# Two-door upright laboratory freezer

**Who needs it**
- Hospital and research laboratories that keep reagents and boxed samples frozen.
- A door left ajar or a power cut can cost them years of work.

**Cold room**
- At least 1200 L inside.
- Settable from -10 to -30 °C in a 25 °C room.
- Defrosts itself; no daily emptying of water.
- Wiped out with detergent or 70% ethanol; wash water must drain.
- Takes the user's own probe cable, up to 10 mm thick.

**Shelves**
- Gastronorm 2/1, 530 x 650 mm, 50 kg spread evenly on each.
- Re-spaced without tools; none higher than 1650 mm.

**Doors**
- Open at least 100°.
- Close by themselves from 80° or less, and stay put when wide open.
- Opening pull at most 70 N.
- Locked from the control; a power cut must not change the lock.
- Alarm for warmth or an open door, working 10 hours without mains.

**Place and handling**
- Floor space 1600 x 1000 mm with doors and covers shut; ceiling at 2500 mm, also while a cover is opened for service.
- Users clean the condenser without tools.
- Rolls on a hard floor; at most 240 kg empty.

**Standards and connections**
- IEC 61010-1: must not tip on a 10° slope with its doors open.
- 230 V through an IEC 60320 C14 inlet.
- If the refrigerant is flammable, at most 150 g of it.

**Business**
- 1,500 a year.
- Works cost at most €2,400; tooling at most €150,000.
- We are a sheet-metal cabinet maker. One small crew assembles the freezers, and we don't build compressor sets.

---

## What the brief loads onto the cabinet

- **Shelves:** 50 kg is 490 N each; the program enters 590 N, a fifth more. With eight full-size shelves that is 400 kg of goods.
- **Heat:** with about 70 mm of polyurethane foam and 8.8 m² of mean wall, the loss at -20 °C is 0.022 x 8.8 x 45 / 0.07 = 125 W. At -30 °C it is about 150 W.
- **Doors:** I add a 100 N shove at the free edge against the open stop, about 65 N·m at the hinge.
- **Tipping:** both doors open, on 10°, empty or with only the top shelves full.

## The shelf sets the outside size

A 530 mm shelf needs a 534 mm opening. Two openings, four 40 mm frame sides, a post and the side walls make 1427 mm. In depth, the door and front frame, a 650 mm shelf, an air gap and a 77 mm back wall make 867 mm. The room is 1288 x 685 x 1560 mm, about 1360 L after the post is taken off.

## Where things go

| Question | Chosen | Rejected, and why |
|---|---|---|
| Machinery | On the roof, in a 285 mm bay | Behind: a 440 mm deep unit makes 1307 mm, over the 1000 allowed. Below: lifts the top shelf from 1470 to about 1755 mm, over 1650 |
| Evaporator | In a foamed hood on the roof | In the room: coil and fans take shelf space, and defrost heat is released beside the samples |
| Door seal in the middle | Fixed post, one seal per door | Doors sealing on each other: opening one breaks the other's seal |
| Defrost | Hot gas from the compressor | Electric heater: another large load and a hot surface near flammable gas |
| Door closing | Spring and cam inside the door | Rising hinge: lifts the whole door and drags its gasket |

The room stays undivided, so narrow shelves use the space behind the post.

## Keeping steel from carrying the cold out

The stainless liner ends 25 mm behind the painted front. Hollow PVC frames bridge that gap, also at the post. A 45 W heating cable behind the front steel keeps ice off the line where the magnetic gaskets land.

One metal tie is wanted: a thin stainless strap that earths the liner to the back panel.

## Air, frost and melt water

Two fans draw air up through front ducts, push it through 72 fins and send it down behind baffles. The fins give 72 x 2 x 0.0238 = 3.4 m² of surface.

I buy the condensing unit complete, for propane. I estimate 300 W of cooling, about twice the wall loss.

For defrost, a valve sends hot gas through a loop lying on the drip tray, then into the coil. The tray falls 4° to a level gutter, where the loop keeps the water liquid on its way to the drain. A pan on the warm roof collects it, and the compressor's discharge pipe evaporates it.

## A door that shuts itself

A cam slides in a square tube in the door and climbs a fixed cross pin against a spring. Shut, the spring presses with 13.7 N/mm x 29.2 mm = 400 N. The cam's lead is 48 mm a turn, so the torque is 400 x 48 / 2π = 3.1 N·m before friction. The cam rises 11.3 mm: at full slope to about 80°, then less as the pin rolls over the ramp's edge, until about 90°. Beyond that it is flat, with a notch that holds the door at its 115° stop.

Each lock is a solenoid bolt that magnets hold at both ends of its stroke, so it needs no current to stay as set.

## Shelves that cannot be levered off

Rails hook into slotted uprights with T-shaped hooks. The slot is 14 mm high and the head 11 mm, so the head passes only at 2.5 to 5.5 mm of lift. At rest, or levered fully up, a nose holds.

Wires run front to back over two 10 mm cross bars. With 590 N on the shelf, each bar takes about 590 x 1.1 / 3 = 216 N and reaches 149 MPa, against 355 MPa yield.

## Pieces, materials and processes

| Pieces | Material | Process at 1,500 a year, and what it asks |
|---|---|---|
| Shell, fascia / door skins | DC01 steel, 0.8 mm / 5052 aluminium, 0.6 mm | Laser, bend, powder; no press tools, to stay inside €150,000 |
| Castor spacers | 5052 aluminium, 16 mm | Sawn, drilled |
| Liner walls, ceiling, baffles | 304 stainless, 0.6 mm | Laser, bend |
| Liner floor | 304 stainless, 0.6 mm | One press draw; shallow wells with 45° sides |
| Frames, grips / gaskets | PVC / TPE | Extruded, sawn; corners of cabinet frames and gaskets welded |
| Uprights / rails | 304 stainless | Roll-formed / stamped |
| Shelf wires and bars | S355 steel | Bent, resistance-welded, powder; wires must touch where they cross |
| Hinge brackets / plates | S235 / S355 steel | Laser, bend, weld, zinc |
| Shafts and top pins / cams | 303 stainless / 42CrMo4 | Turned / investment-cast and hardened |
| Hood / drip tray | Galvanised steel / 5052 aluminium | Laser, bend; tray welded |
| Pipes | Copper | Bent, brazed; radius at least 1.75 times the diameter |
| Water pan / sleeves | PP / PVC | Vacuum-formed / moulded, with draft |
| Insulation | Polyurethane foam, 40 kg/m³ | Poured in a fixture; every sleeve and backing plate fitted first |

Door skin, grip, top cap and closer plate serve both hands, turned end over end. That saves part numbers and set-ups.

Door skins and castor spacers are aluminium. In steel they would weigh 12.3 and 4.9 kg instead of 4.2 and 1.7 kg, and the freezer 247 kg, 7 kg too much. In aluminium it weighs 247 - 8.1 - 3.2 = 235.7 kg. Sides and back of 0.6 instead of 0.8 mm steel would save 5.8 m² x 0.2 mm x 7.85 = 9.1 kg, but a lighter back tips sooner.

Lighter doors do the opposite. With both open, I estimate the centre of gravity 394 mm behind the face of the shut doors and 1144 mm up. The front wheels stand 99 mm behind that face, or 175 mm if they trail back. The freezer then tips at arctan (295 / 1144) = 14.5° or arctan (219 / 1144) = 10.8°; with steel skins and spacers the lower figure would be 10.0°. Goods on the two top shelves alone, 100 kg with their centre some 437 mm back and 1570 mm up, bring the 10.8° down to arctan (232 / 1271) = 10.3°.

**Bought:** condensing unit, solenoid valve, fans, lock bolts, display, probes, battery, relief valve, heating cable, limit thermostat, mains inlet, castors, ramp notice, and small parts such as fasteners, bushes and magnets.

## Building it around the foam

1. Rivet floor, post skin and roof with their backing plates; add the sides and stick on the frame heater.
2. Weld the liner and slide it in from behind; fit ducts and sleeves, then the back panel.
3. Set tray and hood case on the roof; foam cabinet, post and hood together.
4. Bolt on the castors; mount pan, condensing unit and evaporator; braze.
5. Fit the control box, baffles, uprights, rails and shelves.
6. Hang the foamed doors and fit the locks; wire up, closing the hood once its leads are in; hang the fascia, plug in its display and stick on the ramp notice; charge and test.

## Check against the brief

| Target | Verdict |
|---|---|
| 1200 L | Met: about 1360 L |
| -10 to -30 °C in a 25 °C room | To be tested; cooling power is an estimate |
| Self-defrost, no emptying | To be tested. The pan evaporates an estimated 2 L a day; any excess runs onto the floor behind the cabinet, so the melt water of a humid day must be worked out and the pan's loop sized for it |
| Cleaning and drainage | Stainless room with two floor drains; wipe test to be done. Drainage isn't shown: the wells are level but for a dish at each drain, and must be sloped if water stands |
| 10 mm probe cable | Met: 12 mm at the narrowest. The plug is closed, so the gap round a cable must be stuffed |
| 530 x 650 mm shelves, 50 kg | Size met. Cross bars hold by calculation; rails, uprights and their screws to be load-tested |
| Re-spacing without tools | Met: rails lift out by hand |
| Shelf at most 1650 mm | Met: 1588 mm in the highest slot |
| Doors open 100° | Met: 115° |
| Close from 80°, stay wide open | To be tested against gasket drag. The cam drives fully to about 80° and weakly to about 90°; a notch holds the door at 115° |
| Pull at most 70 N | To be tested; estimate 54 N |
| Locked from the control, unchanged by a power cut | Met: bolts wired to the control reach 7 mm into the doors, held by magnets |
| Alarm for 10 hours | To be tested; the 2 Ah battery allows 200 mA |
| 1600 x 1000 mm floor | Met: 1427 x 875 mm over display and port plug, about 1545 x 890 mm with the castors swung out |
| 2500 mm ceiling | Met: 2139 mm closed, 2432 mm as the fascia swings over |
| Condenser cleaned without tools | Met: the fascia lifts by hand |
| Rolls on a hard floor | **Missed when full: one of the five swivel castors can carry some 400 kg against a rating of 200.** Empty, to be tested |
| 240 kg empty | Not shown yet: about 236 kg by calculation with these castors; stronger ones may add 4 kg at most, and the first freezer must be weighed |
| 10° slope, doors open | To be tested. Estimate 14.5°, but with the castors trailing the worst way only 10.8°, or 10.3° with just the top shelves full: little margin, so the front castors must change |
| 230 V, C14 | Met |
| 150 g of refrigerant | To be confirmed at charging |
| €2,400 and €150,000 | Not costed; both sums must be drawn up before release. The bought condensing unit, laser-cut shell and shared door pieces serve it |

Two weak spots remain in the castors. Loaded, the freezer weighs about 636 kg. If an uneven floor leaves it on the middle front castor and the two rear ones, all trailing back, and its centre of gravity is 421 mm back, the front one takes 636 x (835 - 421) / 660 = 399 kg against a rating of 200. The two brakes hold an estimated 720 N. That is enough for the empty cabinet on 10° (236 x 9.81 x sin 10° = 402 N), provided the nylon wheels do not skid, but not for a full one. With half the weight on the braked wheels, that takes a friction of 402 / 1140 = 0.35, which nylon may not reach; if they skid in the test, they need softer treads. A notice on the fascia, which the model leaves out, therefore says that the freezer is unloaded before it goes on a ramp, and chocked if it stops there.

## Overloaded castors

The model that follows does not have these changes yet. Both hold up its release.

- **Load:** all castors must be rated for the worst three-castor load, to be worked out for the new castors; with the present ones it is some 400 kg. Such castors are heavier and perhaps taller; all five together may add 240 - 235.7 = 4.3 kg.
- **Tipping:** 0.3° is little to trust an estimate with, and castors that trail further would use it up. The front castors must be fixed ones, whose wheels cannot trail back under the cabinet; the freezer then steers only from the rear. The wheel of a fixed castor stands under the middle of its plate, which puts the brake pedal 38 mm further back under the door, so a brake that the foot still reaches has to be worked out. Weight and tipping angle must then be worked out again.


design.py (build123d, millimetres) builds the pieces and their assembly, and ends with product, the parts list, where each made piece names the folder of its shop programs. Its other words: bodies: what moves as one, the first standing still; joins: how the copies of a body hold; joints: a tree, each at 0 in the pose drawn; stops: copies that meet at the end of a range; followers: pushed along until they touch; springs: their two ends; order: each copy with the way it comes from, and how far; show: about six seconds of the product at work; carries: the load of its use; yearly: how many are made in a year; spec: the ratings, loads, sizes and flows of such a product; harnesses: wires and cables with their ends, holds and runs, cut to length. Part 1 of 3:

FILE: design.py
"""Two-door upright laboratory freezer, 1400 L. Cabinet panels share one origin: the floor, under the middle of the doors' face."""
from math import cos, hypot, pi, radians, sin, sqrt, tan

from build123d import *


# Cabinet
WIDTH, DEPTH, HEIGHT = 1427, 867, 2135
SIDE = WIDTH / 2
FACE, BASE, ROOF = 80, 144, 1850  # front, underside and top of the foamed body
SKIN, DOOR_SKIN, LINER, PANEL_T, LAP, EDGE_R = 0.8, 0.6, 0.6, 0.5, 25, 4  # sheet gauges, flanges and bend radius
EDGE_BREAK = 0.2  # laser-cut edges are broken by this on both faces, before bending and coating; drawn square
REAR = DEPTH - SKIN  # the flanges that the back is riveted on
BAY, MID, OPEN_W, OPEN_H = 367, 1000, 534, 1540  # middle and size of a door opening
BREAKER_W, BREAKER_D, BREAKER_LIP = 40, 25, 5
JAMB, POST, REACH = BAY + OPEN_W / 2 + BREAKER_W, BAY - OPEN_W / 2 - BREAKER_W, OPEN_H / 2 + BREAKER_W
WALL, FRONT, BACK, FLOOR, CEILING, COVE = 644, FACE + BREAKER_D, 790, 220, 1780, 10  # inside of the liner
WELL_W, WELL_D, WELL_H, WELL_Y = 530, 650, 14, 450
STILE, STILE_T, POST_BACK, STILE_FRONT = 90, 1, 178, 675
DRAIN_Y, DRAIN_DISH, DRAIN_DIP = 320, 55, 3
DRAIN_Z = FLOOR - WELL_H - DRAIN_DIP
PORT_X, PORT_BORE, PORT_MOUTH, PORT_D, FLANGE_T = -590, 12, 12.8, 17.6, 1.5  # probe port and drains
DRAIN_L, PORT_L = DRAIN_Z - BASE + 2, DEPTH - BACK + 2
DUCT_X, DUCT_YS, DUCT_W, DUCT_D, DUCT_TOP = 180, (312, 752), 140, 56, 1960  # air up at the front, down at the back
CLEAR, NUT_HOLE, NUT_HEAD, RIVET_HOLE = 4.5, 6, 1, 3.3  # M4 screws go into rivet nuts
DECK, SOFFIT = ROOF + NUT_HEAD, CEILING - NUT_HEAD  # what is screwed on lies on the nuts' heads
STRIP_W, STRIP_LAP, STRAP_X, STRAP_W = 84, 28, 300, 30  # seam strips and the liner's earth strap
POST_RIVETS = [(x, FACE, MID + k * (REACH - STRIP_LAP / 2)) for k in (-1, 1) for x in (-33, 33)]
SEAM_RIVETS = [(x, y) for x in (-20, 20) for y in (210, 530, 850)]
SIDE_RIVETS = [(x, DEPTH, MID + z) for x in (-700, 700) for z in (-750, -250, 250, 750)]
RIM_RIVETS = [(x, DEPTH, 14) for x in (-550, -150, 150, 550)]  # from floor and roof
BACK_RIVETS = SIDE_RIVETS + [(x, y, z) for x, y, up in RIM_RIVETS for z in (BASE + up, ROOF - up)] + [(STRAP_X, DEPTH, MID)]

# Castors
CASTOR_H, WHEEL_D, WHEEL_W, TRAIL, CASTOR_HOLES, PEDAL = 128, 100, 30, 38, (80, 60), Vector(-76, 0, -25)
BRAKE_SWING, LOBE_REACH, LOBE_W, LOBE_LEAN = 30, 9, 3, 12  # the pedal's cam
BRAKE_STOP = PEDAL + Vector(0, 0, -7).rotate(Axis.Y, 18)  # the pin that ends the swing both ways
BRAKE_T, BRAKE_ARM, BRAKE_SLOPE, BRAKE_RAMP = 1.2, 42.5, 22.5, 80  # the brake's leaf
BRAKE_ROOT, BRAKE_RIVET, BRAKE_TAIL = Vector(-33, 0, -15.5), 9, 22  # its bend, and from there back to its rivet and its end
BRAKE_KNEE = BRAKE_ROOT + Vector(-BRAKE_ARM, 0, 0).rotate(Axis.Y, -BRAKE_SLOPE)
BRAKE_PAD_L, BRAKE_GAP = 16, 0.8
PAD_L, PAD_W, PAD_T, NUT_BAR_T = 100, 80, 8, 6
CHANNEL_W, CHANNEL_H, CHANNEL_T = 92, 30, 2
CASTOR_X, CASTOR_FRONT, WHEELBASE = 660, FACE + SKIN + NUT_BAR_T + PAD_L / 2, 660
CASTORS = [(x, CASTOR_FRONT + y) for y in (0, WHEELBASE) for x in (CASTOR_X, -CASTOR_X, 0)][:5]
CASTOR_BOLTS = [(x + i * CASTOR_HOLES[1] / 2, y + j * CASTOR_HOLES[0] / 2) for x, y in CASTORS for i in (-1, 1) for j in (-1, 1)]

# Doors
DOOR_IN, DOOR_OUT, DOOR_LOW, DOOR_TOP, DOOR_T, BEVEL = 22, 710, 146, 1840, 66, 7
DOOR_H = DOOR_TOP - DOOR_LOW
LIP, GRIP_DEEP, GRIP_WIDE, CAP_T, PROFILE_T = 20, 24, 22, 3, 2
FRAME_W, FRAME_H, SEAL_LINE, PLUG_FOOT, PLUG_H, PANEL_EDGE = 670, 1674, 14, 73, 22, 87
SQUEEZE = 1.6
PIN_X, PIN_Y, PIN_D, JOURNAL, FLATS, SWING = 688, 28, 12, 11.94, 9.5, 115
BRACKET_T, BRACKET_LOW, BRACKET_TOP, BRACKET_IN, ARM_IN, BRACKET_OUT = 5, 113, 138.5, 610, 632, 705
HINGE_X, HINGE_Y, HINGE_Z, HINGE_PITCH, HINGE_T = 657, 135, 158, 35, 5
PEDAL_SCREW = (667, 5, 121)
STOP_AT, STOP_W, STOP_H = Vector(-34, -7), 10, 6.5  # the door's stop, from the pin
CLOSER_SCREWS, CLOSER_T, TUBE, TUBE_L = [(-21, 0), (0, -21), (0, 21)], 4, 25, 156
SHAFT_LOW, SHAFT_L, CROSS_PIN = 134, 150, 165  # closer
CAM_H, CAM_BORE, CAM_LEAD, CAM_RAMP, CAM_DROP, NOTCH_R, NOTCH = 24, PIN_D / 2 + 0.2, 48, 96, 8.8, 8, 0.6
SPRING_LOW = CROSS_PIN - CAM_DROP + CAM_H
SPRING_D, SPRING_WIRE, SPRING_L = 20, 3.4, SHAFT_LOW + SHAFT_L - SPRING_LOW
LOCK_X, LOCK_Y, LOCK_SCREWS, LOCK_STROKE, REED_X, REED_SCREW, PEG = 80, 30, [(13, -8), (13, 8)], 10, 369, -31, 7
LEDGE_T, LEDGE_SCREWS = 2, [(x, 95) for x in (-360, -80, 80, 360)] + [(x, 128) for x in (-220, 220)]

# Interior
UPRIGHT_W, UPRIGHT_D, UPRIGHT_L, UPRIGHT_SCREW, SLOT_W, SLOT_H, PITCH, SLOTS = 25, 9, 694, 325, 5, 14, 29.5, 21
UPRIGHT_YS, UPRIGHT_ZS = (160, 690), (588, 588 + 24 * PITCH)
UPRIGHT_HOLES = [z + k * UPRIGHT_SCREW for z in UPRIGHT_ZS for k in (-1, 1)]
TRACK = WALL - UPRIGHT_D - BAY  # from the middle of a bay to its uprights
RAIL_FRONT, RAIL_BACK, RAIL_T, RAIL_H, RAIL_LEG, RAIL_NOSE, RAIL_STOP = 135, 760, 1.5, 19, 14, 2, (2, 15)
HOOK_NECK, HOOK_NOSE, HOOK_REACH = 6, 2.5, 7
HOOK_SEAT = (RAIL_H - RAIL_T - HOOK_NECK) / 2
HOOK_HEAD, HOOK_BEND = (HOOK_SEAT - HOOK_NOSE, HOOK_SEAT + HOOK_NECK + HOOK_NOSE), pi / 2 * 1.38 * RAIL_T
HOOK_ROOTS, HOOK_L, HOOK_LIFT = [y - 1.5 * RAIL_T for y in UPRIGHT_YS], HOOK_BEND + HOOK_REACH - RAIL_T, SLOT_H - HOOK_NECK
LEVELS = [UPRIGHT_ZS[0] + k * PITCH - SLOT_H / 2 - HOOK_SEAT for k in (-4, 8, 19, 30)]
GRID_W, GRID_D, GRID_BACK = 530, 650, 762  # gastronorm 2/1
ROD, TRUSS, WIRE, WIRE_PITCH, WIRES, WIRE_R, TRUSS_DROP, SET_DOWN = 6, 6, 3.5, 25, 20, 9, 15, 0.04
BRIDGE_W, BRIDGE_D, BRIDGE_BACK, BRIDGE_WIRE, BRIDGE_WIRES, HANGER_YS = 170, 425, 702, 4, 7, (295, 430, 665)
BAFFLE_W, BAFFLE_Y, BAFFLE_LOW, BAFFLE_KNEE, BAFFLE_SCREWS = 520, 765, 1262, 1741, [(x, 705) for x in (-200, 0, 200)]
GUARD_W, GUARD_SCREWS = 560, [(x, DUCT_YS[0]) for x in (-268, -60, 60, 268)]
CEILING_SCREWS = GUARD_SCREWS + [(bay + x, y) for bay in (BAY, -BAY) for x, y in BAFFLE_SCREWS]
AIR_PROBE, PROBE_L = (60, 195), 130  # hangs in the room behind the post

# Fascia
BEZEL, BEZEL_T, BEZEL_Z, SCREEN, DISPLAY_HOLES, BOSS_H, DISPLAY_SOCKET = 100, 2.5, 1923, (46, 36), (66, 44), 5, (0, -20, 12.6)
TIE_X, TIE_YS, TIE_W, TIE_T, FLAP_X, FLAP_Z = 662, (104, 844), 40, 1.5, 633, HEIGHT - SKIN  # tie rails
LEAF_T, FLAP_SWING = 1.5, 176
FLAP_AXIS = (0, FACE, FLAP_Z + LEAF_T)

# Machine deck
UNIT, UNIT_HOLES, UNIT_FAN = Vector(-515, 410, ROOF), (320, 380), (0, -120, 150)
SUCTION, HOT_GAS, LIQUID, SOCKET, VALVE_L = Vector(158, 140, 175), Vector(-95, 170, 95), Vector(75, 165, 160), 10, 60
DISCHARGE, RETURN = Vector(HOT_GAS.X, 215, 75), Vector(-130, 215, 75)  # the stubs for the pan's loop
HOOD_X, HOOD_Y, HOOD_WALL, RIM, HOOD_TOP, CASE_T, SEAL_T, LID_LINER = 305, 531, 45, 2075, 2126, 0.6, 4, 1.5
HOOD_FRONT, HOOD_BACK, LID_LOW = HOOD_Y - HOOD_X, HOOD_Y + HOOD_X, RIM + 0.7 * SEAL_T
CASE_SCREWS = [(s * (HOOD_X + 21), HOOD_Y + y) for s in (1, -1) for y in (-250, 250)]
COVER_SCREWS = [(s * (HOOD_X - 13), HOOD_Y + y) for s in (1, -1) for y in (-125, 125)]
TRAY_T, GUTTER, SUMP, GUTTER_H, FALL, TRAY_LAP = 1, 700, 1913, 30, 4, 4
TRAY_X, OUTLET_D, OUTLET_L, VENT, VENT_D, VENT_LIFT = HOOD_X - HOOD_WALL - TRAY_T, 16, 75, Vector(HOOD_X, 520, 2010), 32, 7
COIL, HAIRPINS, COLUMN_PITCH, TUBE_PITCH, TUBE_D, TUBE_END, COIL_X = Vector(0, 582.5, 2013), 6, 35, 50, 12, -175, 160
FIN_W, FIN_H, FIN_T, FIN_PITCH, FINS, LINE_D = 210, 120, 0.3, 4.4, 72, 10
PACK_L, FIN_HOLE = (FINS - 1) * FIN_PITCH + FIN_T, TUBE_D - 0.04  # the tubes are expanded into the fins
COLUMNS = [COIL.Y + (k - (HAIRPINS - 1) / 2) * COLUMN_PITCH for k in range(HAIRPINS)]
PIPE_Z, EXIT_Z = COIL.Z + TUBE_PITCH / 2, RIM - LINE_D / 2  # the pipes leave the coil, and the hood
FEED_X, RISER_X, LOOP_X, LOOP_YS, SUCTION_YS, CAPILLARY_D = -197, -243, 230, (530, GUTTER - 10), (350, 185), 2
FAN_WALL, FAN_X, FAN_Z, FAN_HOLES, PROBE_Z, LEAD_Y, LEAD_D = 440, 75, 2005, 105, 2055, 300, 6
FRAME_T, WING, COIL_SCREWS = 1.5, GUTTER + 8, [(728, z) for z in (1990, 2050)]
PAN, PAN_W, PAN_D, PAN_H, PAN_T, SPOUT, SPOUT_D, SPOUT_L = Vector(-523, 744, ROOF), 366, 208, 40, 2, (-80, 99, 30), 12, 28
BOX, BOX_W, BOX_D, BOX_H, BOX_T = Vector(520, 590, DECK), 270, 220, 66, 1.5
BOARD, BOARD_W, BOARD_D = Vector(-30, -10, 10), 180, 120
BOARD_HOLES = [(x, y) for x in (-84, 84) for y in (-54, 54)] + [(12, 8), (0, -54)]
BOX_SCREWS, LID_SCREWS = [(-118, -90), (118, -90)], [(x, y) for x in (-145, 145) for y in (-90, 90)]
ENTRY_Z, GROMMET_XS, RELIEF_XS, INLET_X = 42, (-85, -25, 15, 60), (-60, -25), 95  # the last grommet is for the user's alarm cable
STUDS, BOND, RING_T, HEATER_LEAD, BATTERY, BATTERY_H, BUZZER = [(65, 85), (25, 85)], (-100, 80), 1, (0, 85), (100, -28), 15, (30, 4)

SUB = Mode.SUBTRACT
ON = (Align.CENTER, Align.CENTER, Align.MIN)
ALONG = {"X": (0, 90, 0), "Y": (-90, 0, 0), "Z": (0, 0, 0)}
HANDS = (1, -1)  # right, left

# Bent wire and tube: corners of the centre line, diameter, bend radius, wall
GRID_X, GRID_Y, UNDER = (GRID_W - ROD) / 2, (GRID_D - ROD) / 2, -(ROD + TRUSS) / 2
PEAK = TRUSS_DROP + WIRE_R * (sqrt(2) - 1)
TRUSS_HALF = [(PEAK, 0, UNDER - TRUSS_DROP), (230 - TRUSS_DROP, 0, UNDER - TRUSS_DROP), (230, 0, UNDER), (250, 0, UNDER)]
HANGER_HALF = [(79, 0, ROD / 2), (79 + RAIL_H, 0, RAIL_H + ROD / 2), (114, 0, RAIL_H + ROD / 2)]
TO_SUCTION, TO_VALVE, TO_LIQUID = UNIT + SUCTION - (0, 0, SOCKET), UNIT + HOT_GAS + (0, 0, VALVE_L - 2 * SOCKET), UNIT + LIQUID - (0, 0, SOCKET)
BAR, CRANK, CRANK_L = 10, radians(29), 21
SAG = (BAR - ROD) / 2
KNEE = Vector(GRID_X - ((BAR + ROD) / 2 - SET_DOWN + SAG * cos(CRANK)) / sin(CRANK), 0, -SAG)


def both_ways(half, *middle):
    return [(-x, y, z) for x, y, z in half[::-1]] + list(middle) + half


def tray_z(y):
    """The drip tray's underside, which falls to the gutter from both sides."""
    return SUMP + GUTTER_H * (y > GUTTER) + abs(y - GUTTER) * tan(radians(FALL))


def on_tray(x, y, d):
    return x, y, tray_z(y) + (TRAY_T + d / 2) / cos(radians(FALL))


TRAY_FRONT, TRAY_BACK = HOOD_FRONT + HOOD_WALL, HOOD_BACK - HOOD_WALL
TRAY = [(TRAY_FRONT, RIM), (TRAY_FRONT, tray_z(TRAY_FRONT)), (GUTTER, SUMP), (GUTTER, SUMP + GUTTER_H), (TRAY_BACK, tray_z(TRAY_BACK)), (TRAY_BACK, RIM)]
DRIP = Location(on_tray(-TRAY_X - TRAY_T / 2, LOOP_YS[1], OUTLET_D - 3), (0, -93, 0))
GRID_FRAME = both_ways([(GRID_X, -GRID_Y, 0), (GRID_X, GRID_Y, 0), (0.05, GRID_Y, 0)]), ROD, WIRE_R  # its ends are butt-welded
GRID_TRUSS = both_ways(TRUSS_HALF, (0, 0, UNDER - TRUSS_DROP + PEAK)), TRUSS, WIRE_R
GRID_BAR = both_ways([KNEE, KNEE + Vector(cos(CRANK), 0, sin(CRANK)) * CRANK_L]), BAR, 15
GRID_GUARD = both_ways([(246, 0, 40), (246, 0, ROD / 2)]), 4, 6
HANGER = both_ways(HANGER_HALF), ROD, WIRE_R
SUCTION_RUN = [(RISER_X, SUCTION_YS[1], EXIT_Z), (TO_SUCTION.X, SUCTION_YS[1], EXIT_Z), (TO_SUCTION.X, TO_SUCTION.Y, EXIT_Z)]
SUCTION_LINE = [(TUBE_END + SOCKET, COLUMNS[0], PIPE_Z), (RISER_X, COLUMNS[0], PIPE_Z), (RISER_X, SUCTION_YS[0], EXIT_Z), *SUCTION_RUN, TO_SUCTION], LINE_D, 25, 1
LAGGING = [(RISER_X, HOOD_FRONT, EXIT_Z), *SUCTION_RUN, UNIT + SUCTION], LINE_D + 26, SUCTION_LINE[2], 13
# 1.15 m of 0.7 mm bore; 0.6 m of it is soldered along the suction line, as a heat exchanger
CAPILLARY_RUN = [(FEED_X, COLUMNS[-1]), (FEED_X, SUCTION_YS[0] + 60), *[(RISER_X, y) for y in SUCTION_YS], (TO_SUCTION.X, SUCTION_YS[1]), (TO_SUCTION.X, TO_LIQUID.Y), (TO_LIQUID.X, TO_LIQUID.Y)]
CAPILLARY = [(FEED_X, COLUMNS[-1], PIPE_Z + 1), *[(x, y, RIM + CAPILLARY_D / 2 + 0.05) for x, y in CAPILLARY_RUN], TO_LIQUID], CAPILLARY_D, SUCTION_LINE[2], 0.65
TRAY_LOOP = [on_tray(x, y, LINE_D) for x, y in ((RISER_X, LOOP_YS[0]), (LOOP_X, LOOP_YS[0]), (LOOP_X, LOOP_YS[1]), (RISER_X, LOOP_YS[1]))]
HOT_GAS_LINE = [(TUBE_END + SOCKET, COLUMNS[-1], PIPE_Z), (RISER_X, COLUMNS[-1], PIPE_Z), (RISER_X, COLUMNS[-3], RIM), *TRAY_LOOP,
                (RISER_X, LOOP_YS[1], EXIT_Z), (TO_VALVE.X, LOOP_YS[1], EXIT_Z), (TO_VALVE.X, TO_VALVE.Y, EXIT_Z), TO_VALVE], LINE_D, 20, 1
PAN_LEGS = [[UNIT + stub - (0, SOCKET), UNIT + stub + (0, 35), UNIT + (stub.X, stub.Y + 35, PAN_T + 4.5)] for stub in (DISCHARGE, RETURN)]
PAN_LOOP = [*PAN_LEGS[0], *[PAN_LEGS[1][-1] + p for p in ((250, 0), (250, 160), (0, 160))], *PAN_LEGS[1][::-1]], 8, 16, 1
HAIRPIN, RETURN_BEND = (2 * COIL_X + 22, TUBE_D, 0.9, TUBE_PITCH / 2), (20, LINE_D, 1, COLUMN_PITCH / 2)  # leg, diameter, wall, radius


# ---- Features that many pieces share; some work on the part being built, some return a new one

def block(xs, ys, zs, mode=Mode.ADD):
    with Locations((sum(xs) / 2, sum(ys) / 2, sum(zs) / 2)):
        Box(*[abs(b - a) for a, b in (xs, ys, zs)], mode=mode)


def about(middle, size):
    return middle - size / 2, middle + size / 2


def rod(d, length, places=((0, 0, 0),), axis="Z", mode=Mode.ADD):
    with Locations(*[Location(tuple(p), ALONG[axis]) for p in places]):
        Cylinder(d / 2, length, align=ON, mode=mode)


def holes(d, places, axis="Z", length=20):
    with Locations(*places):
        Cylinder(d / 2, length, rotation=ALONG[axis], mode=SUB)


def prism(sketch, plane, span, mode=Mode.ADD):
    start, end = sorted(v * sum(plane.z_dir) for v in span)
    extrude(plane.offset(start) * sketch, end - start, dir=plane.z_dir, mode=mode)


def fold(plane, points, t, span, r=None):
    """Sheet t thick, to the left of the points, bent at each of them to the inside radius r."""
    face = [Vector(p) for p in points]
    left = [(b - a).normalized().rotate(Axis.Z, 90) for a, b in zip(face, face[1:])]
    back = [p + (m + n) * t / (1 + m.dot(n)) for p, m, n in zip(face, left[:1] + left, left + left[-1:])]
    with BuildSketch(mode=Mode.PRIVATE) as section:
        Polygon(*face, *back[::-1], align=None)
        for p, q, m, n in zip(face[1:], back[1:], left, left[1:]):
            outer, inner = (p, q) if m.cross(n).Z > 0 else (q, p)
            fillet(section.vertices().sort_by_distance(outer)[0], (r or t) + t)
            fillet(section.vertices().sort_by_distance(inner)[0], r or t)
    prism(section.sketch, plane, span)


def swept(path, d, wall=0):
    with BuildPart() as part:
        with BuildSketch(Plane(path @ 0, z_dir=path % 0)):
            Circle(d / 2)
            if wall:
                Circle(d / 2 - wall, mode=SUB)
        sweep(path=path)
    return part.part


def bent(points, d, r, wall=0):
    with BuildLine(mode=Mode.PRIVATE) as path:
        FilletPolyline(*points, radius=r)
    return swept(path.wire(), d, wall)


def u_tube(leg, d, wall, r):
    with BuildLine() as path:
        Line((0, -r), (leg, -r))
        ThreePointArc((leg, -r), (leg + r, 0), (leg, r))
        Line((leg, r), (0, r))
    return swept(path.wire(), d, wall)


def turned(*profile):
    with BuildPart() as part:
        with BuildSketch(Plane.XZ):
            Polygon(*profile, align=None)
        revolve(axis=Axis.Z)
    return part.part


def bar(d, length, bore=0):
    with BuildPart() as part:
        rod(d, length)
        if bore:
            Hole(bore / 2)
    return part.part


def mitred(section, length):
    """One side of a frame: the section's x runs inward from the frame's edge."""
    with BuildPart() as part:
        with BuildSketch():
            Polygon(*section[0], align=None)
            for hollow in section[1:]:
                Polygon(*hollow, align=None, mode=SUB)
        extrude(amount=length, both=True)
        for end in (1, -1):
            split(bisect_by=Plane((0, 0, end * length / 2), z_dir=(-1, 0, -end)))
    return part.part


def corners(xs, ys):
    return [(xs[0], ys[0]), (xs[1], ys[0]), (xs[1], ys[1]), (xs[0], ys[1])]


def at(places, z, origin=(0, 0, 0)):
    return [Vector(x, y, z) + origin for x, y in places]


def pattern(size):
    return corners(about(0, size[0]), about(0, size[1]))


HINGE_ROW = (-HINGE_PITCH, 0, HINGE_PITCH)
LOW_SCREWS = [(HINGE_X + k, FACE, HINGE_Z) for k in HINGE_ROW]
TOP_SCREWS = [(PIN_X, HINGE_Y + k) for k in HINGE_ROW]
ROOF_SCREWS = LEDGE_SCREWS + CASE_SCREWS + [(BOX.X + x, BOX.Y + y) for x, y in BOX_SCREWS + LID_SCREWS]
PADS = [(x, y, BASE + SKIN + (CHANNEL_T if x else SKIN)) for x, y in CASTORS]
DUCTS = [(s * DUCT_X, y) for s in HANDS for y in DUCT_YS]
COLUMN_PLACES = [Location((s * BAY + e * TRACK, y, 0), (0, 0, 90 - 90 * e)) for s in HANDS for e in HANDS for y in UPRIGHT_YS]
COLUMN_SHEETS = ["Liner walls"] * 2 + ["Post channel", "Rear stile"] * 2 + ["Liner walls"] * 2
SIDE_OF = {True: "Right", False: "Left"}
RIVET_NUTS = [*[(sheet, place * Location((UPRIGHT_D, 0, z), (0, -90, 0))) for place, sheet in zip(COLUMN_PLACES, COLUMN_SHEETS) for z in UPRIGHT_HOLES],
              *[("Liner ceiling", Location((x, y, CEILING), (180, 0, 0))) for x, y in CEILING_SCREWS],
              *[(f"{SIDE_OF[x > 0]} roof", Pos(x, y, ROOF)) for x, y in ROOF_SCREWS],
              *[(f"{SIDE_OF[x > 0]} hood case", Pos(x, y, RIM)) for x, y in COVER_SCREWS],
              *[(f"{SIDE_OF[s > 0]} tray end", Location((s * TRAY_X, y, z), (0, -90 * s, 0))) for s in HANDS for y, z in COIL_SCREWS]]

# Extruded sections: the outline, then its hollows
SPIGOT = [(JAMB - WALL + u, BREAKER_D + v) for u, v in ((PROFILE_T, 0), (PROFILE_T, 10), (1, 10), (0, 8), (0, 0))]  # laps the liner all round, bedded in sealant
BREAKER = [[(0, 0), (BREAKER_W, 0), (BREAKER_W, BREAKER_D), *SPIGOT, (0, BREAKER_D), (0, SKIN + PROFILE_T), (-BREAKER_LIP, SKIN + PROFILE_T), (-BREAKER_LIP, SKIN), (0, SKIN)],
           corners((PROFILE_T, BREAKER_W - PROFILE_T), (PROFILE_T, BREAKER_D - PROFILE_T))]
GROOVE = [(3.5, -6), (3.5, -2), (2, -2), (2, 0)]
DOOR_FRAME = [[(0, -2), (SEAL_LINE - 5.5, -2), (SEAL_LINE - 5.5, -8), (SEAL_LINE + 5.5, -8), (SEAL_LINE + 5.5, -2), (PLUG_FOOT + 1.5, -2), (PLUG_FOOT + 7.5, PLUG_H - 2),
               (PANEL_EDGE + 10, PLUG_H - 2), (PANEL_EDGE + 10, PLUG_H), (PLUG_FOOT + 6, PLUG_H), (PLUG_FOOT, 0),
               *[(SEAL_LINE + u, v) for u, v in GROOVE[::-1]], *[(SEAL_LINE - u, v) for u, v in GROOVE], (0, 0)]]
GASKET_H, GASKET_WALL, STRIP_LOW = FACE - DOOR_T + SQUEEZE, 0.6, 10.4
GASKET = [[(SEAL_LINE + u, v) for u, v in half] + [(SEAL_LINE - u, v) for u, v in half[::-1]] for half in (
    [(0.8, -5.5), (3, -3), (3, -2), (2.04, -2), (2.04, 0), (10, 0), (10, 1.5), (3.5, 5), (10, 8.5), (5.7, STRIP_LOW), (5.7, GASKET_H)],  # dart, foot, bellows, face
    [(0.3, -4.6), (1.2, -3), (1.2, 0)], [(9.3, 1.2), (2.2, 5), (8.6, 8.5), (5.5, STRIP_LOW - GASKET_WALL)], [(5.1, STRIP_LOW), (5.1, GASKET_H - GASKET_WALL)])]
GRIP_FACE = [(DOOR_IN, LIP + 2), (DOOR_IN + GRIP_DEEP, LIP + 2), (DOOR_IN + GRIP_DEEP, LIP + 2 + GRIP_WIDE), (DOOR_IN + 2, LIP + 6 + GRIP_WIDE), (DOOR_IN + 2, DOOR_T), (BAY - FRAME_W / 2, DOOR_T)]
GRIP_BACK = [(x + i * PROFILE_T, y + j * PROFILE_T) for (x, y), (i, j) in zip(GRIP_FACE, [(0, -1), (1, -1), (1, 1), (1, 1), (1, -1), (0, -1)])]
GRIP = [GRIP_BACK + GRIP_FACE[::-1]]


# ---- Shell

def make_right_side():
    with BuildPart() as part:
        fold(Plane.XY, [(JAMB, FACE), (SIDE, FACE), (SIDE, REAR), (SIDE - LAP, REAR)], SKIN, (BASE, HEIGHT - 2 * SKIN), EDGE_R)
        fold(Plane.XZ, [(SIDE, ROOF), (SIDE, HEIGHT), (TIE_X - 12, HEIGHT)], SKIN, (FACE + 7, DEPTH - 7))
        block((0, SIDE - 18), (TIE_YS[0] + TIE_W / 2, TIE_YS[1] - TIE_W / 2), about(HEIGHT, 4), SUB)  # leaves an ear for each tie rail
        block((0, SIDE + 1), about(FACE, 12), (ROOF, ROOF + 28), SUB)  # the top hinge passes here
        holes(CLEAR, [(TIE_X, y, HEIGHT) for y in TIE_YS])
        holes(RIVET_HOLE, SIDE_RIVETS, "Y")
        holes(6.6, LOW_SCREWS, "Y")
    return part.part


def make_left_side():
    return mirror(make_right_side(), Plane.YZ)


def half_pan(front):
    """Half of the floor or roof, flanged up on three sides."""
    with BuildPart() as part:
        fold(Plane.XZ, [(0.2, 0), (SIDE - SKIN, 0), (SIDE - SKIN, LAP)], SKIN, (FACE + SKIN + EDGE_R, REAR - SKIN - EDGE_R))
        fold(Plane.YZ, [(FACE, front), (FACE, 0), (REAR, 0), (REAR, LAP)], SKIN, (0.2, JAMB))
        holes(RIVET_HOLE, SEAM_RIVETS)
        holes(RIVET_HOLE, RIM_RIVETS, "Y")
    return part.part


def make_right_floor():
    with BuildPart() as part:
        with Locations((0, 0, BASE)):
            add(half_pan(MID - REACH - BASE))
        holes(9, at(CASTOR_BOLTS, BASE))
        holes(PORT_D, [(BAY, DRAIN_Y, BASE)])
        holes(6.6, LOW_SCREWS, "Y")
    return part.part


def make_left_floor():
    return mirror(make_right_floor(), Plane.YZ)


def roof():
    with BuildPart() as part:
        add(half_pan(ROOF - MID - REACH).mirror(Plane.XY.offset(ROOF / 2)))
        with Locations(*at(DUCTS, ROOF)):
            Box(DUCT_W + 1, DUCT_D + 1, 4, mode=SUB)
        holes(6.6, at(TOP_SCREWS, ROOF))
        holes(NUT_HOLE, at(LEDGE_SCREWS + CASE_SCREWS, ROOF))
    return part.part


def make_right_roof():
    with BuildPart() as part:
        add(roof())
        holes(NUT_HOLE, at(BOX_SCREWS + LID_SCREWS, 0, BOX))
        holes(8, [BOX + HEATER_LEAD, (*AIR_PROBE, ROOF)])
    return part.part


def make_left_roof():
    with BuildPart() as part:
        add(roof().mirror(Plane.YZ))
        holes(9, at(pattern(UNIT_HOLES), 0, UNIT))
    return part.part


def make_back():
    with BuildPart() as part:
        block(about(0, WIDTH - 10), (REAR, DEPTH), (BASE + 2, ROOF - 2))
        holes(RIVET_HOLE, BACK_RIVETS, "Y")
        holes(PORT_D, [(PORT_X, DEPTH, MID)], "Y")
    return part.part


def make_post_skin():
    with BuildPart() as part:
        block((-POST, POST), (FACE, FACE + SKIN), about(MID, 2 * REACH))
        holes(RIVET_HOLE, POST_RIVETS, "Y")
    return part.part


def seam_strip(*points):
    """Laps the seam between two halves and the end of the post's skin."""
    fold(Plane.YZ, points, SKIN, about(0, STRIP_W))
    holes(RIVET_HOLE, at(SEAM_RIVETS, points[1][1]))
    holes(RIVET_HOLE, POST_RIVETS, "Y")


def make_floor_strip():
    with BuildPart() as part:
        seam_strip((FACE + SKIN, MID - REACH + STRIP_LAP), (FACE + SKIN, BASE + SKIN), (REAR - 2, BASE + SKIN))
        holes(9, at(CASTOR_BOLTS, BASE))
    return part.part


def make_roof_strip():
    with BuildPart() as part:
        seam_strip((REAR - 2, ROOF - SKIN), (FACE + SKIN, ROOF - SKIN), (FACE + SKIN, MID + REACH - STRIP_LAP))
    return part.part


def make_earth_strap():
    a, b = about(0, STRAP_W + 4)
    with BuildPart() as part:
        fold(Plane.XY, [(a, BACK + LINER), (b, BACK + LINER), (b, REAR), (a, REAR)], SKIN, about(0, STRAP_W))
        holes(RIVET_HOLE, [(0, REAR)], "Y")
    return part.part


def make_floor_channel():  # foamed in, it spreads the castors' load
    a, b = about(0, CHANNEL_W)
    with BuildPart() as part:
        fold(Plane.XZ, [(a, CHANNEL_H), (a, 0), (b, 0), (b, CHANNEL_H)], CHANNEL_T, (-PAD_L / 2, WHEELBASE + PAD_L / 2))
        holes(9, [(x, y + end) for end in (0, WHEELBASE) for y, x in pattern(CASTOR_HOLES)])
    return part.part


def drilled_bar(length, width, t, d, places):
    with BuildPart() as part:
        Box(length, width, t, align=ON)
        with Locations(*at(places, t)):
            Hole(d / 2)
    return part.part


def make_castor_spacer():
    return drilled_bar(PAD_L, PAD_W, BASE - CASTOR_H, 9, pattern(CASTOR_HOLES))


def make_castor_backing():  # tapped M8, foamed in
    return drilled_bar(PAD_L, PAD_W, PAD_T, 8, pattern(CASTOR_HOLES))


def make_hinge_backing():  # tapped M6, foamed in
    return drilled_bar(PAD_L, 20, NUT_BAR_T, 6, [(x, 0) for x in HINGE_ROW])


def make_unit_backing():  # tapped M8, foamed in
    return drilled_bar(UNIT_HOLES[0] + 30, 25, PAD_T, 8, [(x, 0) for x in about(0, UNIT_HOLES[0])])


# ---- Liner and insulation

def room(grow):
    """The liner's plan, coved at the back."""
    with BuildSketch(mode=Mode.PRIVATE) as plan:
        Polygon(*corners(about(0, 2 * (WALL + grow)), (FRONT, BACK + grow)), align=None)
        fillet(plan.vertices().group_by(Axis.Y)[-1], COVE + grow)
    return plan.sketch


def floor_form(grow):
    """What lies above the liner's floor, grown into the sheet: two wells, each dished at its drain."""
    slant = 2 * grow * tan(radians(22.5))
    with BuildPart() as form:
        block(about(0, WIDTH), (0, DEPTH + 30), (FLOOR - grow, FLOOR + 40))
        with BuildSketch(Plane.XY.offset(FLOOR - grow)):
            with Locations((BAY, WELL_Y), (-BAY, WELL_Y)):
                RectangleRounded(WELL_W + slant, WELL_D + slant, 30 + slant / 2)
        extrude(amount=-WELL_H, taper=45)
        with Locations(*[(s * BAY, DRAIN_Y, DRAIN_Z - grow) for s in HANDS]):
            Cone((DRAIN_DISH + slant) / 2 - DRAIN_DIP, (DRAIN_DISH + slant) / 2, DRAIN_DIP, align=ON)
        flats = form.faces().filter_by(Axis.Z).filter_by_position(Axis.Z, 0, FLOOR)
        fillet([e for f in flats for w in f.inner_wires() for e in w.edges()], 4 - grow)
        flats = form.faces().filter_by(Axis.Z).filter_by_position(Axis.Z, 0, FLOOR - 5)
        fillet([e for f in flats for e in f.outer_wire().edges()], 4 + grow)
    return form.part


def make_liner_floor():
    with BuildPart() as part:
        add(floor_form(LINER))
        add(floor_form(0), mode=SUB)
        prism(room(LINER), Plane.XY, (BASE, MID), Mode.INTERSECT)
        block(about(0, WIDTH), (0, FRONT + 0.2), (BASE, MID), SUB)  # trimmed clear of the breakers
        holes(PORT_D, [(s * BAY, DRAIN_Y, DRAIN_Z) for s in HANDS])
    return part.part


def make_liner_walls():
    with BuildPart() as part:
        fold(Plane.XY, [(-WALL, FRONT), (-WALL, BACK), (WALL, BACK), (WALL, FRONT)], LINER, (FLOOR, CEILING), COVE)
        holes(NUT_HOLE, [(0, y, z) for y in UPRIGHT_YS for z in UPRIGHT_HOLES], "X", WIDTH)
        holes(PORT_D, [(PORT_X, BACK, MID)], "Y")
    return part.part


def make_liner_ceiling():
    with BuildPart() as part:
        prism(room(LINER), Plane.XY, (CEILING, CEILING + LINER))
        with Locations(*at(DUCTS, CEILING)):
            Box(DUCT_W - 2 * PROFILE_T, DUCT_D - 2 * PROFILE_T, 4, mode=SUB)
        holes(NUT_HOLE, at(CEILING_SCREWS, CEILING))
        holes(8, [(*AIR_PROBE, CEILING)])
    return part.part


def make_post_channel():
    with BuildPart() as part:
        fold(Plane.XY, [(STILE, FRONT), (STILE, POST_BACK), (-STILE, POST_BACK), (-STILE, FRONT)], SKIN, (FLOOR, CEILING), EDGE_R)
        holes(NUT_HOLE, [(0, UPRIGHT_YS[0], z) for z in UPRIGHT_HOLES], "X", WIDTH)
    return part.part


def make_rear_stile():
    with BuildPart() as part:
        fold(Plane.XY, [(STILE, STILE_FRONT), (STILE, BACK), (-STILE, BACK), (-STILE, STILE_FRONT)], STILE_T, (FLOOR, CEILING), EDGE_R)
        holes(NUT_HOLE, [(0, UPRIGHT_YS[1], z) for z in UPRIGHT_HOLES], "X", WIDTH)
    return part.part


def make_long_breaker():
    return mitred(BREAKER, 2 * REACH)


def make_short_breaker():
    return mitred(BREAKER, JAMB - POST)


def make_air_duct():
    with BuildPart() as part:
        with BuildSketch():
            RectangleRounded(DUCT_W, DUCT_D, 2 * PROFILE_T)
            RectangleRounded(DUCT_W - 2 * PROFILE_T, DUCT_D - 2 * PROFILE_T, PROFILE_T, mode=SUB)
        extrude(amount=DUCT_TOP - CEILING - LINER)
    return part.part


def sleeve(length):
    """Its flange is bedded in sealant on the liner's inside, and its tip stands out through the shell."""
    r = PORT_MOUTH / 2
    return turned((r, FLANGE_T), (PORT_BORE / 2, -length / 2), (r, -length), (8, -length), (PORT_D / 2 - 0.1, 0), (12, 0), (12, FLANGE_T))


def make_drain_sleeve():
    return sleeve(DRAIN_L)


def make_port_sleeve():
    return sleeve(PORT_L)


def make_plug():  # hollow, so that its wall gives
    r = PORT_MOUTH / 2
    return turned((0, 3), (0, 0), (r - 2.2, 0), (r - 2, -14), (r - 0.7, -14), (r + 0.3, -11), (r + 0.3, 0), (9, 0), (13, 1.5), (13, 3))


def make_frame_heater():  # runs behind the steel that the gaskets meet
    lead, top = BOX + HEATER_LEAD, MID + FRAME_H / 2 - SEAL_LINE
    with BuildPart() as part:
        with BuildSketch(Plane.XZ.offset(-FACE - SKIN)):
            with Locations((BAY, MID), (-BAY, MID)):
                RectangleRounded(FRAME_W - 2 * SEAL_LINE + 6, FRAME_H - 2 * SEAL_LINE + 6, 12)
                RectangleRounded(FRAME_W - 2 * SEAL_LINE - 6, FRAME_H - 2 * SEAL_LINE - 6, 6, mode=SUB)
        extrude(amount=-2)
        block((-POST, POST), (FACE + 2 * SKIN, FACE + 2 * SKIN + 2), about(top, 6))  # over the roof strip
        add(bent([(lead.X, FACE + SKIN + 1, top), (lead.X, lead.Y, top), lead + (0, 0, 12)], 5, 18))
    return part.part


def make_cabinet_foam():  # rigid polyurethane, blown in the foaming fixture; it also flows round rivets, strips, leads and sleeves
    with BuildPart() as wells:
        add(floor_form(LINER))
        prism(room(LINER), Plane.XY, (BASE, MID), Mode.INTERSECT)
    with BuildPart() as part:
        block(about(0, WIDTH - 2 * SKIN), (FACE + SKIN, REAR - SKIN), (BASE + SKIN, ROOF - SKIN))
        fillet(part.edges().filter_by(Axis.Z), EDGE_R)
        block(about(0, WIDTH - 2 * LAP), (BACK, REAR), (BASE + LAP, ROOF - LAP))
        prism(room(LINER), Plane.XY, (FLOOR - LINER, CEILING + LINER), SUB)
        add(wells.part, mode=SUB)
        block((-JAMB, JAMB), (0, FRONT), about(MID, 2 * REACH), SUB)
        block(about(0, 2 * JAMB + 34), (0, FACE + SKIN + PROFILE_T), about(MID, 2 * REACH + 32), SUB)  # breaker lips and heater
        for s in HANDS:
            block(about(s * HINGE_X, PAD_L), (0, FACE + SKIN + NUT_BAR_T), (BASE, HINGE_Z + 10), SUB)
            block(about(s * PIN_X, 20), about(HINGE_Y, PAD_L), (ROOF - SKIN - NUT_BAR_T, ROOF), SUB)
            block(about(UNIT.X, UNIT_HOLES[0] + 30), about(UNIT.Y + s * UNIT_HOLES[1] / 2, 25), (ROOF - SKIN - PAD_T, ROOF), SUB)
            block(about(s * CASTOR_X, CHANNEL_W), about(CASTOR_FRONT + WHEELBASE / 2, WHEELBASE + PAD_L), about(BASE + SKIN, 2 * CHANNEL_T), SUB)
            for z in (BASE, ROOF):
                block((s * (SIDE - 2 * SKIN), s * SIDE), (0, DEPTH), about(z, 2 * LAP), SUB)
        with Locations(*PADS):
            Box(PAD_W, PAD_L, 2 * PAD_T, mode=SUB)
        with Locations(*at(DUCTS, ROOF)):
            Box(DUCT_W, DUCT_D, 200, mode=SUB)
        holes(16, [(s * BAY, DRAIN_Y, BASE) for s in HANDS], length=200)
        holes(16, [(PORT_X, DEPTH, MID)], "Y", 200)
        holes(4, [(*AIR_PROBE, ROOF)], length=200)
    return part.part


def make_post_foam():
    with BuildPart() as part:
        block((-POST, POST), (FACE + SKIN + PROFILE_T, FRONT), about(MID, 2 * REACH))
        block(about(0, 2 * POST - 34), (FACE + SKIN, FRONT), about(MID, 2 * REACH))
        block(about(0, 2 * (STILE - SKIN)), (FRONT, POST_BACK - SKIN), (FLOOR, CEILING))
        fillet(part.edges().filter_by(Axis.Z).group_by(Axis.Y)[-1], EDGE_R)
    return part.part


# ---- Interior

def make_upright():
    with BuildPart() as part:
        half = UPRIGHT_W / 2
        fold(Plane.XY, [(UPRIGHT_D, half), (0, half), (0, -half), (UPRIGHT_D, -half)], 1, about(0, UPRIGHT_L))
        with BuildSketch(Plane.YZ):
            with GridLocations(0, PITCH, 1, SLOTS):
                RectangleRounded(SLOT_W, SLOT_H, 0.6)
            with GridLocations(0, 2 * UPRIGHT_SCREW, 1, 2):
                Circle(CLEAR / 2)
        extrude(amount=1, mode=SUB)
    return part.part


def make_right_rail():
    t = RAIL_T
    with BuildPart() as part:
        fold(Plane.XZ, [(-RAIL_LEG, -t), (0, -t), (0, RAIL_H), (-10, RAIL_H)], t, (RAIL_FRONT, RAIL_BACK))
        fold(Plane.XY, [(0, GRID_BACK - 10), (0, GRID_BACK + t), (-20, GRID_BACK + t)], t, RAIL_STOP)  # rear stop
        block((-t, 0), (RAIL_FRONT - RAIL_NOSE, RAIL_FRONT), RAIL_STOP)
        for root in HOOK_ROOTS:  # lanced T-hooks: the upper nose holds when a drawn shelf levers the rail up
            block((-t, 0), (root, root + HOOK_L), HOOK_HEAD, SUB)
            fold(Plane.XY, [(0, root - t), (0, root + t), (HOOK_REACH, root + t)], t, (HOOK_SEAT, HOOK_SEAT + HOOK_NECK))
            block((t, HOOK_REACH), (root + t, root + 2 * t), HOOK_HEAD)
    return part.part


def make_left_rail():
    return mirror(make_right_rail(), Plane.YZ)


def make_grid_frame():
    return bent(*GRID_FRAME)


def make_grid_truss():
    return bent(*GRID_TRUSS)


def make_grid_guard():
    return bent(*GRID_GUARD)


def make_grid_bar():
    return bent(*GRID_BAR)


def make_grid_wire():
    return bar(WIRE, GRID_D)


def make_bridge_hanger():
    return bent(*HANGER)


def make_bridge_bar():
    return bar(ROD, BRIDGE_W)


def make_bridge_wire():
    return bar(BRIDGE_WIRE, BRIDGE_D)


def make_left_baffle():
    x, y = BAFFLE_W / 2, BAFFLE_Y - LINER
    with BuildPart() as part:
        fold(Plane.XY, [(-x, BACK), (-x, y), (x, y), (x, BACK)], LINER, (BAFFLE_LOW + 2, BAFFLE_KNEE - 2))
        fold(Plane.YZ, [(BAFFLE_Y + 6, BAFFLE_LOW), (BAFFLE_Y, BAFFLE_LOW), (BAFFLE_Y, BAFFLE_KNEE), (BAFFLE_Y - 45, SOFFIT), (BAFFLE_Y - 72, SOFFIT)], LINER, about(0, BAFFLE_W - 4 * LINER))
        holes(CLEAR, at(BAFFLE_SCREWS, CEILING))
    return part.part


def make_right_baffle():
    with BuildPart() as part:
        add(make_left_baffle())
        with BuildSketch(Plane.XZ.offset(-BAFFLE_Y)):
            with Locations((0, BAFFLE_KNEE - 35)), GridLocations(61, 17, 8, 3):
                Rectangle(50, 10)
        extrude(amount=LINER, mode=SUB)
    return part.part


def make_fan_guard():
    with BuildPart() as part:
        with BuildSketch():
            with Locations((0, DUCT_YS[0])):
                RectangleRounded(GUARD_W, 84, 5)
                with GridLocations(2 * DUCT_X, 11, 2, 5):
                    SlotOverall(DUCT_W - 4, 8, mode=SUB)
        extrude(amount=-LINER)
        holes(CLEAR, GUARD_SCREWS)
    return part.part


# ---- Doors

def door_plan(back):
    """The room inside skin and grip."""
    t = DOOR_SKIN
    a, b, e = DOOR_IN + t, DOOR_OUT - t, BEVEL - 0.2
    with BuildSketch(mode=Mode.PRIVATE) as plan:
        Polygon((a, LIP), (a, t + e), (a + e, t), (b - e, t), (b, t + e), (b, back), (GRIP_BACK[4][0], back), *GRIP_BACK[3:0:-1], align=None)
        fillet([v for v in plan.vertices() if v.Y < LIP / 2 or v.X > BAY], EDGE_R)
    return plan.sketch


def make_door_skin():
    with BuildPart() as part:
        fold(Plane.XY, [(DOOR_IN, LIP), (DOOR_IN, BEVEL), (DOOR_IN + BEVEL, 0), (DOOR_OUT - BEVEL, 0), (DOOR_OUT, BEVEL), (DOOR_OUT, DOOR_T), (BAY + FRAME_W / 2, DOOR_T)], DOOR_SKIN, about(0, DOOR_H), EDGE_R)
    return part.part


def make_door_grip():
    with BuildPart() as part:
        with BuildSketch():
            Polygon(*GRIP[0], align=None)
        extrude(amount=DOOR_H / 2, both=True)
    return part.part


def make_top_cap():
    with BuildPart() as part:
        prism(door_plan(DOOR_T - PROFILE_T), Plane.XY, about(0, CAP_T))
        holes(14, [(PIN_X, PIN_Y)])
        holes(10.3, [(REED_X, LOCK_Y)])  # the magnet's seat
        with BuildSketch(Plane((LOCK_X, LOCK_Y, 0))):  # the bolt's strike
            SlotOverall(18, 13)
        extrude(amount=CAP_T, both=True, mode=SUB)
    return part.part


def make_right_bottom_cap():
    with BuildPart() as part:
        prism(door_plan(DOOR_T - 2 * CAP_T), Plane.XY, (0, CAP_T))
        fold(Plane.YZ, [(DOOR_T - 10, 0), (DOOR_T, 0), (DOOR_T, MID - FRAME_H / 2 - DOOR_LOW)], CAP_T, about(BAY, FRAME_W))
        block(about(PIN_X, TUBE + 4), about(PIN_Y, TUBE + 4), (0, CAP_T), SUB)
        holes(5.5, at(CLOSER_SCREWS, 0, (PIN_X, PIN_Y)))
    return part.part


def make_left_bottom_cap():
    return mirror(make_right_bottom_cap(), Plane.YZ)


def make_long_door_frame():
    return mitred(DOOR_FRAME, FRAME_H)


def make_short_door_frame():
    return mitred(DOOR_FRAME, FRAME_W)


def make_door_panel():
    with BuildPart() as part:
        Box(FRAME_W - 2 * PANEL_EDGE, PANEL_T, FRAME_H - 2 * PANEL_EDGE)
    return part.part


def make_long_gasket():
    return mitred(GASKET, FRAME_H)


def make_short_gasket():
    return mitred(GASKET, FRAME_W)


def make_magnet_strip(side):
    return mitred([corners(about(SEAL_LINE, 10), (STRIP_LOW, STRIP_LOW + 3))], side)

def make_right_door_foam():
    back = DOOR_T - PROFILE_T
    with BuildPart() as part:
        prism(door_plan(back), Plane.XY, (DOOR_LOW + CAP_T, DOOR_TOP - CAP_T))
        with BuildSketch(Plane((BAY, back, MID), (1, 0, 0), (0, 1, 0))):
            Rectangle(FRAME_W - 2 * PLUG_FOOT - 3, FRAME_H - 2 * PLUG_FOOT - 3)
        extrude(amount=PLUG_H - PANEL_T, taper=15.3)
        with BuildSketch(Plane((BAY, back, MID), (1, 0, 0), (0, -1, 0))):  # the gasket's channel
            Rectangle(FRAME_W - 2 * SEAL_LINE + 11, FRAME_H - 2 * SEAL_LINE + 11)
            Rectangle(FRAME_W - 2 * SEAL_LINE - 11, FRAME_H - 2 * SEAL_LINE - 11, mode=SUB)
        extrude(amount=6, mode=SUB)
        block((0, SIDE), (DOOR_T - 2 * CAP_T, DOOR_T), (DOOR_LOW, MID - FRAME_H / 2), SUB)
        block((PIN_X - TUBE / 2 - 3, SIDE), about(PIN_Y, TUBE + 6), (DOOR_LOW, DOOR_LOW + TUBE_L + 4), SUB)
        block((PIN_X - 27, SIDE), (0, PIN_Y + 26), (DOOR_LOW, DOOR_LOW + 9), SUB)  # the closer's nuts
        holes(18, [(PIN_X, PIN_Y, DOOR_TOP), (LOCK_X, LOCK_Y, DOOR_TOP)], length=36)
    return part.part


def make_left_door_foam():
    return mirror(make_right_door_foam(), Plane.YZ)


# ---- Hinges and closers

def make_bracket_plate():
    with BuildPart() as part:
        block((BRACKET_IN, BRACKET_OUT), about(0, BRACKET_T), (BRACKET_LOW, HINGE_Z + 8))
        fillet(part.edges().filter_by(Axis.Y), 3)
        holes(6.6, [(x, 0, z) for x, _, z in LOW_SCREWS] + [(BRACKET_IN + 9, 0, 132)], "Y")
    return part.part


def make_right_bracket():
    t, front = BRACKET_T, PEDAL_SCREW[1]
    with BuildPart() as part:
        fold(Plane.YZ, [(FACE - t, BRACKET_TOP), (front, BRACKET_TOP), (front, BRACKET_LOW)], t, (ARM_IN, BRACKET_OUT))
        with BuildSketch(Plane.XZ):  # two windows through the front bend
            with Locations((PIN_X, BRACKET_TOP), (PIN_X - 40, BRACKET_TOP)):
                RectangleRounded(20, 26, 2.5)
        extrude(amount=-front - 2 * t - 0.5, mode=SUB)
        with BuildSketch(Plane((PIN_X, PIN_Y, BRACKET_TOP))):  # takes the shaft's flats
            Circle(PIN_D / 2 + 0.1)
            Rectangle(PIN_D + 1, FLATS + 0.25, mode=Mode.INTERSECT)
        extrude(amount=-t, mode=SUB)
        holes(5, [PEDAL_SCREW], "Y")  # M5, for the optional opening pedal
    return part.part


def make_left_bracket():
    return mirror(make_right_bracket(), Plane.YZ)


def make_closer_plate():
    with BuildPart() as part:
        with BuildSketch():
            Circle(PIN_Y)
            with Locations(Rotation(0, 0, -SWING)), Locations((0, STOP_AT.Y + STOP_W / 2)):  # the lug lies flat on the stop when the door is wide open
                Rectangle(STOP_W / 2 - STOP_AT.X, PIN_Y, align=(Align.MAX, Align.MIN))
            split(bisect_by=Plane.YZ.offset(DOOR_OUT - PIN_X), keep=Keep.BOTTOM)
        extrude(amount=CLOSER_T / 2, both=True)
        holes(14, [(0, 0)])
        holes(5.3, CLOSER_SCREWS)
    return part.part


def make_closer_tube():
    with BuildPart() as part:
        with BuildSketch():
            RectangleRounded(TUBE, TUBE, 3)
            RectangleRounded(TUBE - 3, TUBE - 3, 1.5, mode=SUB)
        extrude(amount=TUBE_L)
    return part.part


def make_door_stop():
    with BuildPart() as part:
        Box(STOP_W, STOP_W, STOP_H, align=ON)
    return part.part


def make_closer_shaft():
    with BuildPart() as part:
        add(turned((0, 0), (JOURNAL / 2 - 0.5, 0), (JOURNAL / 2, 0.5), (JOURNAL / 2, 22), (PIN_D / 2, 22), (PIN_D / 2, SHAFT_L - 0.5), (PIN_D / 2 - 0.5, SHAFT_L), (0, SHAFT_L)))
        for s in (1, -1):
            block(about(0, PIN_D), (s * FLATS / 2, s * PIN_D), (0, BRACKET_TOP - SHAFT_LOW), SUB)
        holes(6, [(0, 0, 0), (0, 0, SHAFT_L)], length=24)  # M6, 12 deep
        holes(5, [(0, 0, 0), (0, 0, SHAFT_L)], length=32)
        holes(4.98, [(0, 0, CROSS_PIN - SHAFT_LOW)], "X")
    return part.part


def pin_rise(r):
    """How far over the cross pin's axis the ramp lies, at radius r."""
    return 2.5 * hypot(1, CAM_LEAD / (2 * pi * r))


def make_right_cam():
    """Turns with the door and climbs the fixed cross pin on two greased ramps; past them a notch holds the door wide open."""
    with BuildPart() as ramp:
        with BuildLine() as lead:
            Helix(CAM_LEAD, CAM_LEAD * (CAM_RAMP + 30) / 360, 11)
        with BuildSketch(Plane.XZ):  # hollowed, so that the round pin bears along its length
            with BuildLine():
                face = Spline(*[(r, pin_rise(r) - pin_rise(CAM_BORE)) for r in (5, CAM_BORE, 8, 10, 13, 17)])
                Polyline(face @ 1, (17, -20), (5, -20), face @ 0)
            make_face()
        sweep(path=lead.wire(), is_frenet=True)
    with BuildPart() as part:
        with BuildSketch():
            RectangleRounded(TUBE - 3.6, TUBE - 3.6, 4)
            Circle(CAM_BORE, mode=SUB)
        extrude(amount=CAM_H)
        with PolarLocations(0, 2, -CAM_RAMP):
            add(ramp.part, mode=SUB)
        holes(2 * NOTCH_R, [Location((0, 0, NOTCH - NOTCH_R), (0, 0, -SWING))], "X", 2 * TUBE)
    return part.part


def make_left_cam():
    return mirror(make_right_cam(), Plane.YZ)


def make_closer_spring():
    return bar(SPRING_D, SPRING_L, SPRING_D - 2 * SPRING_WIRE)


def make_top_hinge():
    with BuildPart() as part:
        with BuildSketch() as outline:  # its edge also keeps the shut fascia on its lift-off hinges
            Polygon(*corners(about(0, 2 * (SIDE - PIN_X) - 4), (PIN_Y - 14, HINGE_Y + HINGE_PITCH + 12)), align=None)
            fillet(outline.vertices(), 5)
        extrude(amount=HINGE_T)
        holes(6.6, [(0, PIN_Y)] + [(0, y) for _, y in TOP_SCREWS])
    return part.part


TOP_PIN = [(JOURNAL / 2 - 1, -24), (JOURNAL / 2, -23), (JOURNAL / 2, -7), (9, -7), (9, 0)]


def make_top_pin():
    with BuildPart() as part:
        add(turned((0, 0), (0, -24), *TOP_PIN))
        holes(6, [(0, 0, 0)], length=24)  # M6, 12 deep
        holes(5, [(0, 0, 0)], length=32)
    return part.part
